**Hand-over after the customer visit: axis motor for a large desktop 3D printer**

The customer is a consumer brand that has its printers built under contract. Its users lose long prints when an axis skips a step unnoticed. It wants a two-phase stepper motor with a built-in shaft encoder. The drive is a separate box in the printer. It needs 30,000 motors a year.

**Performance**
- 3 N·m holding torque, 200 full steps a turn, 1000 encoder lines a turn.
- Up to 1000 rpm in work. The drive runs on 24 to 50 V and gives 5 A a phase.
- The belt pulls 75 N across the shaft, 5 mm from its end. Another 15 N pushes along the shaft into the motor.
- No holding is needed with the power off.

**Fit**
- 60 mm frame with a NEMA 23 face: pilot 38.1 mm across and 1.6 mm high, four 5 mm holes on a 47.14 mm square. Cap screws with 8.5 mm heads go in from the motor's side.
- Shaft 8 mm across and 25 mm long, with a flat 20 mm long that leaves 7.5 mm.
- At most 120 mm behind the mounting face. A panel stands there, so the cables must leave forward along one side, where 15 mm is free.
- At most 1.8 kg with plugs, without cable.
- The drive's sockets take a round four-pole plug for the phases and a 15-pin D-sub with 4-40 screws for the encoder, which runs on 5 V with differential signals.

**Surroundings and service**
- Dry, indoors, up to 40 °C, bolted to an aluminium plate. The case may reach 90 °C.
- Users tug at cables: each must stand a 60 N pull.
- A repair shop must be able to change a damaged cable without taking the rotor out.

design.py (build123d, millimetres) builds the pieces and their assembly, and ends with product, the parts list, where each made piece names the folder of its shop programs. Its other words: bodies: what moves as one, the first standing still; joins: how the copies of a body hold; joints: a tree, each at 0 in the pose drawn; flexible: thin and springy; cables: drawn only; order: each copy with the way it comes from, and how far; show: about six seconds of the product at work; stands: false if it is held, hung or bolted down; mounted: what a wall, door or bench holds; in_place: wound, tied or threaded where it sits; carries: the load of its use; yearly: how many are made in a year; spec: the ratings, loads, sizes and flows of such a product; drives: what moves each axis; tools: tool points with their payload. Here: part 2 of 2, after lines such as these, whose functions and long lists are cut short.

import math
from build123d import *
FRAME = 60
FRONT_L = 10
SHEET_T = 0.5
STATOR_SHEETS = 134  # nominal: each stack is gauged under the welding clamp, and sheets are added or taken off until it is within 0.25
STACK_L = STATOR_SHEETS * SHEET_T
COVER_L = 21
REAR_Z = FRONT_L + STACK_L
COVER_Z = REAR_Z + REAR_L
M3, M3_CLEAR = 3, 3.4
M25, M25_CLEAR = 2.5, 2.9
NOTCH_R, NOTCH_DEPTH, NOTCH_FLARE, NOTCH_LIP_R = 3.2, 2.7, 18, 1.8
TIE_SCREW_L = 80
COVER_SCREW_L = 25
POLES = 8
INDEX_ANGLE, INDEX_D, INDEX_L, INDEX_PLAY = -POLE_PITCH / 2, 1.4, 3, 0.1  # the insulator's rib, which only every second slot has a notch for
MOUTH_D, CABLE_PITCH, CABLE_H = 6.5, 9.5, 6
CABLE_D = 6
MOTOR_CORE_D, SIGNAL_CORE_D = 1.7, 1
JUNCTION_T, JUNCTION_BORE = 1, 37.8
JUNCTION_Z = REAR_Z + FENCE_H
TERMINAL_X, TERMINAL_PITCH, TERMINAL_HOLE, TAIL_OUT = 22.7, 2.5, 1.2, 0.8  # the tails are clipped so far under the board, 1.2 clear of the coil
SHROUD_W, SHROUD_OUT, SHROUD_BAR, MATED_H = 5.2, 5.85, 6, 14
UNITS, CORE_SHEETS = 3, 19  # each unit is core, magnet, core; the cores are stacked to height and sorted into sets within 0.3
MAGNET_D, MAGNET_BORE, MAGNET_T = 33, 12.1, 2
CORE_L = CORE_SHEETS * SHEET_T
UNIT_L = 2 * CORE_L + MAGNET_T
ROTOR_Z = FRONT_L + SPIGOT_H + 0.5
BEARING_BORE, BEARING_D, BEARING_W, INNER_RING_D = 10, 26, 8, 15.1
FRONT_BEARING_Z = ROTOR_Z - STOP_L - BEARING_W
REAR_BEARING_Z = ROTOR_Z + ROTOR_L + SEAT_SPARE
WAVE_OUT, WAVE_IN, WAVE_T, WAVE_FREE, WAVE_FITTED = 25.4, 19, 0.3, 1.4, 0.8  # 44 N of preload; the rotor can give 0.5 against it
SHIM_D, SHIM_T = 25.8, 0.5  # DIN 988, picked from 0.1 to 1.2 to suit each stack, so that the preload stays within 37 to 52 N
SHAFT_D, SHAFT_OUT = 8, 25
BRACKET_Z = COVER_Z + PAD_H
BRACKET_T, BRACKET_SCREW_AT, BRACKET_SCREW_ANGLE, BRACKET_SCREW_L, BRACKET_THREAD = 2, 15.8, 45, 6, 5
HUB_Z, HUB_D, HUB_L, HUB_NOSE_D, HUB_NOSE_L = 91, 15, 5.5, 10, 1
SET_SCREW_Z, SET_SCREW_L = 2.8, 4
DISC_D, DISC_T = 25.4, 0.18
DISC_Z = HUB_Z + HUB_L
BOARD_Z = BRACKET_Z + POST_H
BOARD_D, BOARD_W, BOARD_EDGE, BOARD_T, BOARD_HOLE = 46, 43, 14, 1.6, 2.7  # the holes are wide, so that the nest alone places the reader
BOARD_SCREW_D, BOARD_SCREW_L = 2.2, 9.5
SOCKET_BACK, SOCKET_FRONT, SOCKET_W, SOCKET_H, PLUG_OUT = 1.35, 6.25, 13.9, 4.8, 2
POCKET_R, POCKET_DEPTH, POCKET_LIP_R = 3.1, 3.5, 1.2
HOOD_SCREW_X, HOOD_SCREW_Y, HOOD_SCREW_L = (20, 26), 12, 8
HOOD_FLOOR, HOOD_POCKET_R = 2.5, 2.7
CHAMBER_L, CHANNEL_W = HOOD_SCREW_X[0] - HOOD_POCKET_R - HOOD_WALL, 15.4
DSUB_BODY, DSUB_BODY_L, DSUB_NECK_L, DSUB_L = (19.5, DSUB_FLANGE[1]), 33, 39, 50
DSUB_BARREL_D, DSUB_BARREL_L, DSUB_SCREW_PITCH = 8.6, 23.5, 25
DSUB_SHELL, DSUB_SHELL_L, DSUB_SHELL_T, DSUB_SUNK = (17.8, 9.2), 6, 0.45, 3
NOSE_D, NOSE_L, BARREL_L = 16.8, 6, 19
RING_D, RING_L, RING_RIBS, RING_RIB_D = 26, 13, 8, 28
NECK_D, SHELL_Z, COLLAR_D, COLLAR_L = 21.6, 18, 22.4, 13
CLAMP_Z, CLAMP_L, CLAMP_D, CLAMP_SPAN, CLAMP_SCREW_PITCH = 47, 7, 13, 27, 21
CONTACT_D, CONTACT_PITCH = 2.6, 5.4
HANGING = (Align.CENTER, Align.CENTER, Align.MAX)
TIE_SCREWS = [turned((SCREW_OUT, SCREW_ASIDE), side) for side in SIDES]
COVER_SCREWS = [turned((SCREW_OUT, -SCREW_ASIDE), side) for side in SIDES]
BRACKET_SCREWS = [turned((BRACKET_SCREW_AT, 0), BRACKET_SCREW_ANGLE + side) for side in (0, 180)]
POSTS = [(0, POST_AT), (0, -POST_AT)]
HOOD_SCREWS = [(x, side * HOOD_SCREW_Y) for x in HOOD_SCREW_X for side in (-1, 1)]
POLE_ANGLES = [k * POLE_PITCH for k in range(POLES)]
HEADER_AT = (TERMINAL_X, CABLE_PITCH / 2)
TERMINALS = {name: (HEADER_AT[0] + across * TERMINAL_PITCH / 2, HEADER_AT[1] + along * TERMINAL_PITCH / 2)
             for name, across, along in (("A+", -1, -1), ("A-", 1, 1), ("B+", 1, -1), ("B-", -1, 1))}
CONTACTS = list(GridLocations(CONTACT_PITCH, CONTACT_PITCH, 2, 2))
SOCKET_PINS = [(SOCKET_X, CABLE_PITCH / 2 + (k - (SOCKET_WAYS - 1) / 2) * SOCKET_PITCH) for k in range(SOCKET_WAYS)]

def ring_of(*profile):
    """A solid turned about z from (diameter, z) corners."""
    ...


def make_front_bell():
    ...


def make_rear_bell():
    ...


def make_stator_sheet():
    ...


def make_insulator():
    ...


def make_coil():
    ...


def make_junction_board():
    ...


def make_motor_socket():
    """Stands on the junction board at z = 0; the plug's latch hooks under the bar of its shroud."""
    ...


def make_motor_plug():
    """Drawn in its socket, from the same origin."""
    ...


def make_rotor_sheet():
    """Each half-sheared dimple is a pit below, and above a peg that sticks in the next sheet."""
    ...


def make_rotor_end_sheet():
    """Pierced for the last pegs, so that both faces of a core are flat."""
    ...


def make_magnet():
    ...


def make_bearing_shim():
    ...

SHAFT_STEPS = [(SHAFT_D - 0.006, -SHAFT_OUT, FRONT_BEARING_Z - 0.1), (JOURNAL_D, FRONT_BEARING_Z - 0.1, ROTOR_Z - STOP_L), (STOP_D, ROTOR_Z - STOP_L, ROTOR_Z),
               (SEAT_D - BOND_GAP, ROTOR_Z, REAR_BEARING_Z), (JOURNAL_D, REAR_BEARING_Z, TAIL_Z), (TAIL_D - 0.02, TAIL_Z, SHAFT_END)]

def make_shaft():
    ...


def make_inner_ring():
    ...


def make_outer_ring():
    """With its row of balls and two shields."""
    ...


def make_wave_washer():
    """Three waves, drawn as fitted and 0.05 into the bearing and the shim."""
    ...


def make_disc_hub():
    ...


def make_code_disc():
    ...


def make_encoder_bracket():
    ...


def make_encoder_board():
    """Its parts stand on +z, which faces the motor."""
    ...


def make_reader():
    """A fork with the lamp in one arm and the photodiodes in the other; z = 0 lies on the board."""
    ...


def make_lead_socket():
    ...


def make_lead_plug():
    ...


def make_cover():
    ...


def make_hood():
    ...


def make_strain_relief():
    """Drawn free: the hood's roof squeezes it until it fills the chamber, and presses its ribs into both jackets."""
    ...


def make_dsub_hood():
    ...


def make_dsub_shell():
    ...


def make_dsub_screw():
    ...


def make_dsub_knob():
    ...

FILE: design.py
def make_round_plug_body():
    with BuildPart() as body:
        add(ring_of((0, NOSE_L), (NOSE_D - 0.8, NOSE_L), (NOSE_D, NOSE_L - 0.4), (NOSE_D, -8), (NECK_D + 1.6, -8), (NECK_D + 1.6, -10),
                    (NECK_D, -10), (NECK_D, -SHELL_Z), (NOSE_D, -SHELL_Z), (NOSE_D, -SHELL_Z - 6), (0, -SHELL_Z - 6)))
        with Locations((0, 0, NOSE_L - 2)), PolarLocations(NOSE_D / 2, 3, start_angle=50):
            Box(1.2, 1.8, 8, align=HANGING)  # keys
        with Locations(*CONTACTS):
            Hole(CONTACT_D / 2)
        with Locations((0, 0, NOSE_L - 1 - BARREL_L)):
            Cylinder(NOSE_D / 2 - 1.5, SHELL_Z, align=HANGING, mode=Mode.SUBTRACT)
    return body.part


def make_round_plug_contact():
    with BuildPart() as contact:
        Cylinder(CONTACT_D / 2, BARREL_L, align=HANGING)
        Hole(0.8, 8)
    return contact.part


def make_round_plug_ring():
    with BuildPart() as ring:
        add(ring_of((NECK_D + 1.8, 0), (RING_D - 0.8, 0), (RING_D, -0.4), (RING_D, 1.5 - RING_L), (RING_D - 2, -RING_L),
                    (NECK_D + 0.2, -RING_L), (NECK_D + 0.2, -10), (NECK_D + 1.8, -10)))
        with BuildSketch(Plane.XY.offset(-0.4)):
            with PolarLocations(RING_D / 2, RING_RIBS):
                RectangleRounded(RING_RIB_D - RING_D, 2.6, 0.6)
        extrude(amount=2 - RING_L)
    return ring.part


def clamp_half():
    """One jaw of the cable clamp with its two screw lugs, on +y."""
    with BuildSketch() as jaw:
        Circle(CLAMP_D / 2)
        RectangleRounded(CLAMP_SPAN, 7, 1)
        with Locations((0, 0.4)):
            Rectangle(CLAMP_SPAN, CLAMP_D, align=(Align.CENTER, Align.MIN), mode=Mode.INTERSECT)
        Circle(CABLE_D / 2, mode=Mode.SUBTRACT)
    with BuildPart() as half:
        extrude(Plane.XY.offset(-CLAMP_Z) * jaw.sketch, -CLAMP_L)
        with BuildSketch(Plane.XZ):
            with Locations((0, -CLAMP_Z - CLAMP_L / 2)):
                RectangleRounded(CLAMP_SPAN, CLAMP_L, 2.5)
                with GridLocations(CLAMP_SCREW_PITCH, 0, 2, 1):
                    Circle(M25 / 2, mode=Mode.SUBTRACT)
        extrude(amount=CLAMP_D, both=True, mode=Mode.INTERSECT)
    return half.part


def make_round_plug_shell():
    jaw = clamp_half()
    with BuildPart() as shell:
        add(ring_of((NOSE_D, -SHELL_Z), (COLLAR_D - 1, -SHELL_Z), (COLLAR_D, -SHELL_Z - 1), (COLLAR_D - 1, -SHELL_Z - COLLAR_L), (CLAMP_D + 3, -CLAMP_Z),
                    (CLAMP_D - 2, -CLAMP_Z), (COLLAR_D - 4, -SHELL_Z - COLLAR_L), (NOSE_D, -SHELL_Z - 6)))
        with BuildSketch(Plane.XY.offset(-SHELL_Z - 1.5)):
            with PolarLocations(COLLAR_D / 2 - 0.3, 6):
                RectangleRounded(2.2, 2.6, 0.7)
        extrude(amount=2 - COLLAR_L)
        add(jaw)
    return shell.part


def make_round_plug_clamp():
    return clamp_half()


# Screws; the head bears on z = 0

def pan_screw(d, length, head_d, head_h, point=0.12):
    with BuildPart() as screw:
        with BuildSketch(Plane.XZ):
            with BuildLine():
                Polyline((head_d * 0.28, head_h), (0, head_h), (0, -length), (d * (0.5 - point), -length), (d / 2, point * d * (1 if point < 0.2 else 2) - length),
                         (d / 2, 0), (head_d / 2, 0), (head_d / 2, head_h * 0.42))
                RadiusArc((head_d / 2, head_h * 0.42), (head_d * 0.28, head_h), -head_h * 0.7)
            make_face()
        revolve(axis=Axis.Z)
        for plane in (Plane.XZ, Plane.YZ):
            with BuildSketch(plane):
                Polygon((-d * 0.15, head_h * 0.3), (d * 0.15, head_h * 0.3), (d / 2, head_h), (-d / 2, head_h), align=None)
            extrude(amount=d * 0.12, both=True, mode=Mode.SUBTRACT)
    return screw.part


def make_tie_screw():
    return pan_screw(M3, TIE_SCREW_L, 5.6, 2.4)


def make_cover_screw():
    return pan_screw(M3, COVER_SCREW_L, 5.6, 2.4)


def make_hood_screw():
    return pan_screw(M25, HOOD_SCREW_L, 5, 2.1)


def make_bracket_screw():
    return pan_screw(M25, BRACKET_SCREW_L, 5, 2.1)


def make_board_screw():
    return pan_screw(BOARD_SCREW_D, BOARD_SCREW_L, 4.2, 1.8, point=0.4)


def make_round_plug_screw():
    return pan_screw(M25, 7, 4.6, 1.8)


def make_set_screw():
    with BuildPart() as screw:
        Cylinder(M3 / 2, SET_SCREW_L, align=HANGING)
        chamfer(screw.edges().group_by(Axis.Z)[0], 0.36)
        with BuildSketch():
            RegularPolygon(0.75, 6, major_radius=False)
        extrude(amount=-1.6, mode=Mode.SUBTRACT)
    return screw.part



MOTOR = Plane((0, 0, FRAME / 2), x_dir=(0, 1, 0), z_dir=(1, 0, 0)).location
OVER = Rot(180, 0, 0)


def at(z, x=0, y=0):
    return MOTOR * Pos(x, y, z)


def heading(pitch, yaw):
    return Vector(1, 0, 0).rotate(Axis.Y, -pitch).rotate(Axis.Z, yaw)


def hanging(origin, way, roll):
    return Plane(origin, x_dir=Vector(0, 0, 1).cross(way), z_dir=way).location * Rot(Z=roll)


HOOD = MOTOR * Plane((FRAME / 2, 0, REAR_Z), x_dir=(0, 0, 1), z_dir=(1, 0, 0)).location
BOARD = at(BOARD_Z + BOARD_T) * OVER
ON_BOARD = BOARD * Pos(Z=BOARD_T)
DSUB = hanging((-55.6, 73, 41.3), heading(5, 183), -25)
HEADER = at(JUNCTION_Z + JUNCTION_T, *HEADER_AT)
ROUND_PLUG = hanging((139.5, 55, 60), heading(5, 11), 90)


def core_place(z, turned_over):
    """A core from z to the rear, with its tabs in the keyway."""
    return at(z) * Rot(Z=-90) * (Pos(Z=CORE_L) * OVER if turned_over else Pos())


# South cores are turned over, which sets them half a tooth from the north ones; neighbouring units meet with like poles
UNIT_STARTS = [ROTOR_Z + unit * UNIT_L for unit in range(UNITS)]
CORE_PLACES = [core_place(z + k * (CORE_L + MAGNET_T), (unit + k) % 2) for unit, z in enumerate(UNIT_STARTS) for k in (0, 1)]


def repeated(piece, places):
    return [place * piece for place in places]


if __name__ == "__main__":
    bearings = [at(FRONT_BEARING_Z), at(REAR_BEARING_Z)]
    jack_screws = [DSUB * Pos(side * DSUB_SCREW_PITCH / 2) for side in (-1, 1)]
    assembly = Compound(children=[
        at(0) * make_front_bell(),  # Front bell-1
        at(REAR_Z) * make_rear_bell(),  # Rear bell-1
        *repeated(make_stator_sheet(), [at(FRONT_L + k * SHEET_T) for k in range(STATOR_SHEETS)]),  # Stator sheet
        *repeated(make_insulator(), [at(FRONT_L) * OVER * Rot(Z=-2 * INDEX_ANGLE), at(REAR_Z)]),  # Insulator
        *repeated(make_coil(), [at(FRONT_L + STACK_L / 2) * Rot(Z=angle) for angle in POLE_ANGLES]),  # Coil
        at(JUNCTION_Z) * make_junction_board(),  # Junction board-1
        HEADER * make_motor_socket(),  # Motor socket-1
        HEADER * make_motor_plug(),  # Motor plug-1
        *repeated(make_tie_screw(), [at(NOTCH_DEPTH, *spot) * OVER * Rot(Z=45) for spot in TIE_SCREWS]),  # Tie screw
        at(0) * make_shaft(),  # Shaft-1
        *repeated(make_rotor_sheet(), [core * Pos(Z=k * SHEET_T) for core in CORE_PLACES for k in range(CORE_SHEETS - 1)]),  # Rotor sheet
        *repeated(make_rotor_end_sheet(), [core * Pos(Z=CORE_L - SHEET_T) for core in CORE_PLACES]),  # Rotor end sheet
        *repeated(make_magnet(), [at(z + CORE_L) for z in UNIT_STARTS]),  # Magnet
        *repeated(make_inner_ring(), bearings),  # Bearing inner ring
        *repeated(make_outer_ring(), bearings),  # Bearing outer ring
        at(REAR_BEARING_Z + BEARING_W) * make_wave_washer(),  # Wave washer-1
        at(REAR_BEARING_Z + BEARING_W + WAVE_FITTED) * make_bearing_shim(),  # Bearing shim-1
        at(BRACKET_Z) * make_encoder_bracket(),  # Encoder bracket-1
        *repeated(make_bracket_screw(), [at(BRACKET_Z + BRACKET_T, *spot) for spot in BRACKET_SCREWS]),  # Bracket screw
        at(HUB_Z) * make_disc_hub(),  # Disc hub-1
        at(HUB_Z + SET_SCREW_Z, -SHAFT_STEPS[-1][0] / 2 - SET_SCREW_L) * Rot(Y=-90) * make_set_screw(),  # Set screw-1
        at(DISC_Z) * make_code_disc(),  # Code disc-1
        BOARD * make_encoder_board(),  # Encoder board-1
        ON_BOARD * make_reader(),  # Reader-1
        ON_BOARD * make_lead_socket(),  # Lead socket-1
        ON_BOARD * make_lead_plug(),  # Lead plug-1
        *repeated(make_board_screw(), [at(BOARD_Z + BOARD_T, *spot) for spot in POSTS]),  # Board screw
        at(COVER_Z) * make_cover(),  # Cover-1
        *repeated(make_cover_screw(), [at(COVER_Z + COVER_L - POCKET_DEPTH, *spot) for spot in COVER_SCREWS]),  # Cover screw
        HOOD * make_strain_relief(),  # Strain relief-1
        HOOD * make_hood(),  # Hood-1
        *repeated(make_hood_screw(), [HOOD * Pos(*spot, HOOD_FLOOR) for spot in HOOD_SCREWS]),  # Hood screw
        DSUB * make_dsub_hood(),  # D-sub hood-1
        DSUB * make_dsub_shell(),  # D-sub shell-1
        *repeated(make_dsub_screw(), jack_screws),  # D-sub screw
        *repeated(make_dsub_knob(), [place * Pos(Z=-DSUB_BARREL_L) for place in jack_screws]),  # D-sub knob
        ROUND_PLUG * make_round_plug_body(),  # Round plug body-1
        *repeated(make_round_plug_contact(), [ROUND_PLUG * spot * Pos(Z=NOSE_L - 1) for spot in CONTACTS]),  # Round plug contact
        ROUND_PLUG * make_round_plug_ring(),  # Round plug ring-1
        ROUND_PLUG * make_round_plug_shell(),  # Round plug shell-1
        ROUND_PLUG * Rot(Z=180) * make_round_plug_clamp(),  # Round plug clamp-1
        *repeated(make_round_plug_screw(), [ROUND_PLUG * Pos(side * CLAMP_SCREW_PITCH / 2, -3.5, -CLAMP_Z - CLAMP_L / 2) * Rot(X=90) for side in (-1, 1)]),  # Round plug screw
    ])


#   Phases A and B: 24 to 50 V chopped to 5 A; round plug, 4 x 0.5 mm2 cable, motor plug and socket, junction board, four coils in series each.
#   Encoder: 5 V, 0.1 A; D-sub plug, screened six-core cable, lead socket, reader and line driver; A+, A-, B+, B- return to the drive.
#   Bolted to a machine and at full current the case reaches about 75 C in a 40 C room; 90 C is its limit, and all under the cover bear 100 C or more.
#   The drive guards both against overcurrent. The screen, and the cores inside the jackets and the D-sub's overmould, aren't drawn
FORWARD, BACK, OUTWARD = Vector(-1, 0, 0), Vector(1, 0, 0), Vector(0, 1, 0)
JACKET_END, STRIPPED = CHAMBER_L + 0.5, CLAMP_Z - 5  # where the jackets end in the hood and in the round plug
PHASE_COLOURS = ("black", "green", "red", "blue")


def point_on(place, *point):
    return (place * Pos(*point)).position


def way_in(plug):
    return point_on(plug, 0, 0, 1) - plug.position


def cable(d, finish, *points):
    return {"d": d, "finish": finish, "through": [["stator", tuple(round(v, 2) for v in point), tuple(round(v, 3) for v in Vector(way).normalized())] for point, way in points]}


def jacket(side, plug, entry, end, *loops):
    y = side * CABLE_PITCH / 2
    return cable(CABLE_D, "black rubber", (point_on(HOOD, JACKET_END, y, CABLE_H), FORWARD), (point_on(HOOD, -4, y, CABLE_H), FORWARD), *loops,
                 (point_on(plug, 0, 0, -entry - 4), way_in(plug)), (point_on(plug, 0, 0, -end), way_in(plug)))


def motor_core(terminal, colour):
    """From the motor plug through the cover's window, and round into the jacket."""
    x, y = TERMINALS[terminal]
    laid = (MOTOR_CORE_D + 0.05) / TERMINAL_PITCH
    out, aside = FRAME / 2 + CABLE_H - (x - TERMINAL_X) * laid, CABLE_PITCH / 2 + (y - CABLE_PITCH / 2) * laid
    turn = JUNCTION_Z + JUNCTION_T + MATED_H
    return cable(MOTOR_CORE_D, colour + " plastic", (point_on(MOTOR, x, y, turn - 3), BACK), (point_on(MOTOR, x, y, turn), BACK),
                 (point_on(MOTOR, (x + out) / 2, (y + aside) / 2, turn + (out - x) / 2), OUTWARD), (point_on(MOTOR, out, aside, turn), FORWARD),
                 (point_on(MOTOR, out, aside, REAR_Z + JACKET_END), FORWARD))


def plug_core(contact, colour):
    """From the jacket's end in the round plug to its contact."""
    x, y, _ = contact.position
    laid = (MOTOR_CORE_D + 0.05) / CONTACT_PITCH
    return cable(MOTOR_CORE_D, colour + " plastic", (point_on(ROUND_PLUG, x * laid, y * laid, -STRIPPED), way_in(ROUND_PLUG)),
                 (point_on(ROUND_PLUG, x, y, NOSE_L - 1 - BARREL_L), way_in(ROUND_PLUG)))


def signal_core(way, colour):
    """From the lead plug through the cover's window into the jacket."""
    y, z = -SOCKET_PINS[way][1], BOARD_Z - SOCKET_H / 2
    row, layer = divmod(way, 2)
    aside, shift = -CABLE_PITCH / 2 + (1 - row) * 1.2, (layer - 0.5) * 1.2
    out, bend = FRAME / 2 + CABLE_H + shift, 6 + shift
    return cable(SIGNAL_CORE_D, colour + " plastic", (point_on(MOTOR, BOARD_EDGE + PLUG_OUT - 1, y, z), OUTWARD), (point_on(MOTOR, BOARD_EDGE + PLUG_OUT + 1, y, z), OUTWARD),
                 (point_on(MOTOR, out - bend - 2, aside, z + shift - 0.6), OUTWARD), (point_on(MOTOR, out, aside, z + shift - 0.6 - bend), FORWARD),
                 (point_on(MOTOR, out, aside, REAR_Z + JACKET_END), FORWARD))


def names(piece, count):
    return [f"{piece}-{k + 1}" for k in range(count)]


def put(copies, way, travel):
    return {"put": [copies] if isinstance(copies, str) else copies, "from": tuple(way), "travel": travel}


def core_steps(core):
    """The die stacks and interlocks each core as it blanks the sheets."""
    way = way_in(CORE_PLACES[core])
    return {"group": f"core {core + 1}", "steps": [{"put": [CORES[core][0]]}, *[put(sheet, way, 5) for sheet in CORES[core][1:]]]}


SHEETS, COILS, MAGNETS = names("Stator sheet", STATOR_SHEETS), names("Coil", POLES), names("Magnet", UNITS)
CORES = [[*[f"Rotor sheet-{core * (CORE_SHEETS - 1) + k}" for k in range(1, CORE_SHEETS)], f"Rotor end sheet-{core + 1}"] for core in range(2 * UNITS)]
ROTOR_SHEETS = [sheet for core in CORES for sheet in core]
DSUB_UNIT = "D-sub plug, 15 pins, shell E, overmoulded, with thumb screws"
ROUND_UNIT = "round plastic plug, shell 13, 4 contacts 13 A, with coupling ring and cable clamp"
DSUB_COPIES = ["D-sub hood-1", "D-sub shell-1", *names("D-sub screw", 2), *names("D-sub knob", 2)]
ROUND_COPIES = ["Round plug body-1", *names("Round plug contact", 4), "Round plug ring-1", "Round plug shell-1", "Round plug clamp-1", *names("Round plug screw", 2)]
SHEET_STEEL = "electrical steel M400-50A"  # bought with its C5 insulating coat on both faces

product = {
    "name": "Closed-loop hybrid stepper motor",
    "yearly": 30000,
    "pieces": {
        "Front bell": {"folder": "front_bell", "material": "aluminium A380", "finish": "black paint"},
        "Rear bell": {"folder": "rear_bell", "material": "aluminium A380", "finish": "black paint"},
        "Stator sheet": {"folder": "stator_sheet", "material": SHEET_STEEL, "finish": "black paint"},  # only the welded stack's outside is painted
        "Insulator": {"folder": "insulator", "material": "PA6-GF30", "finish": "white plastic"},
        "Coil": {"folder": "coil", "material": "copper", "finish": "copper", "flexible": True},
        "Junction board": {"folder": "junction_board", "material": "FR4"},
        "Motor socket": {"bought": "upright board socket, 2 x 2 ways at 2.5, keyed, 6.5 A, 105 C", "material": "PA6-GF30", "finish": "black plastic", "grams": 0.5},
        "Motor plug": {"bought": "latching plug with crimp contacts, 2 x 2 ways at 2.5, keyed, 6.5 A, 105 C", "material": "PA6", "finish": "black plastic", "grams": 0.7},
        "Tie screw": {"bought": f"long pan head screw M3 x {TIE_SCREW_L}, cross recess, class 8.8", "material": "steel", "finish": "zinc steel", "grams": 4.6,
                      "threads": [{"male": True, "d": M3, "pitch": 0.5, "from": [0, 0, 20 - TIE_SCREW_L], "to": [0, 0, -TIE_SCREW_L]}]},
        "Shaft": {"folder": "shaft", "material": "stainless steel 303"},
        "Rotor sheet": {"folder": "rotor_sheet", "material": SHEET_STEEL},
        "Rotor end sheet": {"folder": "rotor_end_sheet", "material": SHEET_STEEL},
        "Magnet": {"bought": f"neodymium ring magnet N38SH {MAGNET_D} x {MAGNET_BORE} x {MAGNET_T}, magnetised along its axis", "material": "steel", "finish": "nickel",
                   "grams": 11.1},
        "Bearing inner ring": {"bought": "BEARING 6000"},
        "Bearing outer ring": {"bought": "BEARING 6000"},
        "Wave washer": {"bought": f"wave washer {WAVE_IN} x {WAVE_OUT} x {WAVE_T}, 3 waves, {WAVE_FREE} high when free", "material": "spring steel", "finish": "blackened steel", "flexible": True, "grams": 0.5},
        "Bearing shim": {"bought": f"shim ring DIN 988 {WAVE_IN} x {BEARING_D} x {SHIM_T}", "material": "steel", "grams": 0.9},
        "Encoder bracket": {"folder": "encoder_bracket", "material": "PBT-GF30", "finish": "black plastic"},
        "Bracket screw": {"bought": f"ISO7045 M2.5x{BRACKET_SCREW_L}"},
        "Disc hub": {"folder": "disc_hub", "material": "aluminium 6061-T6"},
        "Set screw": {"bought": f"ISO4026 M3x{SET_SCREW_L}"},
        "Code disc": {"bought": f"code disc {DISC_D} x {HUB_NOSE_D}, photo-plotted polyester film {DISC_T}, 1000 lines on radius 11, 100 C", "material": "PET", "finish": "clear", "grams": 0.1},
        "Encoder board": {"folder": "encoder_board", "material": "FR4"},
        "Reader": {"bought": "optical encoder module, transmissive, 2 channels, 1000 lines on radius 11, with two pegs, 5 V 30 mA, 115 C", "material": "PC", "finish": "black plastic", "grams": 2},
        "Lead socket": {"bought": "JST S6B-PH-K socket, 6 ways, 2 A, 105 C", "material": "PA6", "finish": "white plastic", "grams": 0.4},
        "Lead plug": {"bought": "JST PHR-6 plug with crimp contacts, 2 A, 105 C", "material": "PA6", "finish": "white plastic", "grams": 0.4},
        "Board screw": {"bought": f"TAPPING {BOARD_SCREW_D}x{BOARD_SCREW_L}"},
        "Cover": {"folder": "cover", "material": "aluminium A380", "finish": "black paint"},
        "Cover screw": {"bought": f"ISO7045 M3x{COVER_SCREW_L}", "finish": "blackened steel"},
        "Strain relief": {"folder": "strain_relief", "material": "rubber EPDM", "finish": "black rubber"},
        "Hood": {"folder": "hood", "material": "PA6-GF30", "finish": "black plastic"},
        "Hood screw": {"bought": f"ISO7045 M2.5x{HOOD_SCREW_L}", "finish": "blackened steel"},
        "D-sub hood": {"bought": DSUB_UNIT, "material": "PVC", "finish": "black plastic", "grams": 15},
        "D-sub shell": {"bought": DSUB_UNIT, "material": "steel", "finish": "nickel", "grams": 4},
        "D-sub screw": {"bought": DSUB_UNIT, "material": "steel", "finish": "nickel", "grams": 1.8},
        "D-sub knob": {"bought": DSUB_UNIT, "material": "PVC", "finish": "black plastic", "grams": 0.9},
        "Round plug body": {"bought": ROUND_UNIT, "material": "PA6-GF30", "finish": "black plastic", "grams": 7},
        "Round plug contact": {"bought": ROUND_UNIT, "material": "brass", "finish": "brass", "grams": 0.6},
        "Round plug ring": {"bought": ROUND_UNIT, "material": "PA6-GF30", "finish": "black plastic", "grams": 2.5},
        "Round plug shell": {"bought": ROUND_UNIT, "material": "PA6-GF30", "finish": "black plastic", "grams": 6},
        "Round plug clamp": {"bought": ROUND_UNIT, "material": "PA6-GF30", "finish": "black plastic", "grams": 0.8},
        "Round plug screw": {"bought": ROUND_UNIT, "material": "steel", "finish": "zinc steel", "grams": 0.4},
    },
    "bodies": {
        "stator": ["Front bell-1", "Rear bell-1"],
        "rotor": ["Shaft-1", *ROTOR_SHEETS, *MAGNETS, *names("Bearing inner ring", 2), "Disc hub-1", "Set screw-1", "Code disc-1"],
    },
    # The set screw and all machine screws go in with thread-locking compound, which isn't listed
    "joins": [
        *[[a, b, "weld"] for a, b in zip(SHEETS, SHEETS[1:])],  # eight TIG seams without filler run along the whole stack; listed sheet by sheet
        *[[coil, "Junction board-1", "solder"] for coil in COILS],
        ["Motor socket-1", "Junction board-1", "solder"],
        ["Motor plug-1", "Motor socket-1", "snap"],
        *[[a, b, "press"] for core in CORES for a, b in zip(core, core[1:])],  # the dimples
        *[[copy, "Shaft-1", "glue"] for copy in (*ROTOR_SHEETS, *MAGNETS)],  # retaining compound, 150 C; the tabs carry the torque
        *[[ring, "Shaft-1", "press"] for ring in names("Bearing inner ring", 2)],
        ["Code disc-1", "Disc hub-1", "glue"],
        ["Reader-1", "Encoder board-1", "solder"],
        ["Lead socket-1", "Encoder board-1", "solder"],
        ["Lead plug-1", "Lead socket-1", "press"],  # held by its friction lock and contacts, and pulls out by hand
    ],
    "joints": [{"name": "shaft", "type": "hinge", "on": "stator", "moves": "rotor", "at": [0, 0, FRAME / 2], "axis": [1, 0, 0]}],
    # A phase has 0.47 ohm at the socket and 1.9 mH on a bridge at 1 kHz; the rotor has 700 g cm2. 1000 rpm in work.
    "drives": [{"joint": "shaft", "by": ["Coil-1", "Magnet-1"], "rated": 3.0, "peak": 3.0, "speed": 6000, "brake": False}],
    "tools": [{"on": "Shaft-1", "at": [5 - SHAFT_OUT, 0, FRAME / 2], "payload_kg": 7.5}],
    "cables": [
        jacket(-1, ROUND_PLUG, CLAMP_Z + CLAMP_L, STRIPPED, ((36, 46, 29), (-0.8, 0.55, -0.2)), ((2, 108, 15), (0, 1, -0.1)), ((66, 174, 10), (1, 0, -0.05)),
               ((130, 114, 5), (0, -1, -0.04)), ((74, 58, 3), (-1, 0, 0)), ((16, 106, 3), (0, 1, 0)), ((68, 158, 3), (1, 0, 0)), ((114, 124, 18), (0, -1, 0.4)),
               ((70, 92, 42), (-1, -0.1, 0.25)), ((38, 66, 50), (0, -1, 0.1))),
        jacket(1, DSUB, DSUB_L, DSUB_SUNK, ((46, 50, 18), (-0.6, 0.8, -0.2)), ((38, 88, 11), (0.1, 1, -0.05)), ((70, 124, 10), (1, 0, 0)), ((98, 96, 14), (0, -1, 0.2)),
               ((62, 74, 27), (-1, 0.05, 0.25))),
        *[motor_core(terminal, colour) for terminal, colour in zip(TERMINALS, PHASE_COLOURS)],
        *[plug_core(contact, colour) for contact, colour in zip(CONTACTS, PHASE_COLOURS)],
        *[signal_core(way, colour) for way, colour in enumerate(("red", "blue", "brown", "white", "green", "yellow"))],
    ],
    # The harness is made and tested aside: both jackets are threaded through hood and strain relief, then the contacts are crimped and clicked into the plugs.
    # It goes on with the two plugs, and the cover's open window passes over its cores; the cables have no step of their own
    "order": [
        {"group": "stack", "steps": [{"put": [SHEETS[0]]}, *[put(sheet, BACK, 10) for sheet in SHEETS[1:]]]},
        {"group": "junction", "steps": [{"put": ["Junction board-1"]}, put("Motor socket-1", BACK, 10)]},  # soldered, clipped and inspected before it goes over the coils
        {"group": "wound stator", "steps": [
            {"put": ["@stack"]}, put("Insulator-1", FORWARD, 40), put("Insulator-2", BACK, 40),
            *[{"put": [coil], "in_place": "wound"} for coil in COILS], put("@junction", BACK, 10)]},
        *[core_steps(core) for core in range(len(CORES))],
        {"group": "rotor", "steps": [
            {"put": ["Shaft-1"]}, *[put(copy, BACK, 90) for unit, magnet in enumerate(MAGNETS) for copy in (f"@core {2 * unit + 1}", magnet, f"@core {2 * unit + 2}")],
            put(["Bearing inner ring-1", "Bearing outer ring-1"], FORWARD, 40), put(["Bearing inner ring-2", "Bearing outer ring-2"], BACK, 25)]},
        {"group": "disc", "steps": [{"put": ["Disc hub-1"]}, put("Code disc-1", BACK, 5)]},
        {"group": "pickup", "steps": [{"put": ["Encoder board-1"]}, put(["Reader-1", "Lead socket-1"], FORWARD, 10)]},
        {"put": ["Rear bell-1"]},
        put("Bearing shim-1", FORWARD, 15),  # picked after stack and rotor are measured
        put("Wave washer-1", FORWARD, 15),
        put("@wound stator", FORWARD, 20),
        put("@rotor", FORWARD, 100),
        put("Front bell-1", FORWARD, 45),
        put(names("Tie screw", 4), FORWARD, 90),
        put("Encoder bracket-1", BACK, 15),
        put(names("Bracket screw", 2), BACK, 20),
        put("@disc", BACK, 15),  # set to height by a gauge on the bracket
        put("Set screw-1", -OUTWARD, 30),
        put("@pickup", -OUTWARD, 45),  # held against the nest's stops while it is screwed down
        put(names("Board screw", 2), BACK, 10),
        put("Lead plug-1", OUTWARD, 20),
        put("Motor plug-1", BACK, 15),
        put("Cover-1", BACK, 25),
        put(names("Cover screw", 4), BACK, 30),
        put("Strain relief-1", OUTWARD, 15),
        put("Hood-1", OUTWARD, 15),
        put(names("Hood screw", 4), OUTWARD, 20),
        put(DSUB_COPIES, FORWARD, 20),
        put(ROUND_COPIES, (0, 0, 1), 30),
    ],
    "show": [{"move": {"shaft": 45}, "seconds": 0.6}, {"move": {"shaft": 90}, "seconds": 0.6}, {"move": {"shaft": 180}, "seconds": 0.8},
             {"move": {"shaft": 1080}, "seconds": 2.2, "steady": True}, {"move": {"shaft": 0}, "seconds": 2}],
    "carries": [{"on": ["Shaft-1"], "newtons": 75}],
    "stands": False,
    "mounted": ["Front bell-1"],
    "spec": {
        "grams": 1550,  # an estimate: 1.5 kg of motor and 50 g of plugs
        "mates": [["Front bell-1", "NEMA 23"]],
        "volts": 48,
        "watts": 23,  # the copper loss with both phases at 5 A; the work of the shaft comes on top
        "loads": [{"on": "Shaft-1", "newtons": 75, "way": [0, 0, -1], "at": [5 - SHAFT_OUT, 0, FRAME / 2]},
                  {"on": "Shaft-1", "newtons": 15, "way": [1, 0, 0], "at": [-SHAFT_OUT, 0, FRAME / 2]},
                  {"joint": "shaft", "newton_metres": 3}],
    },
}
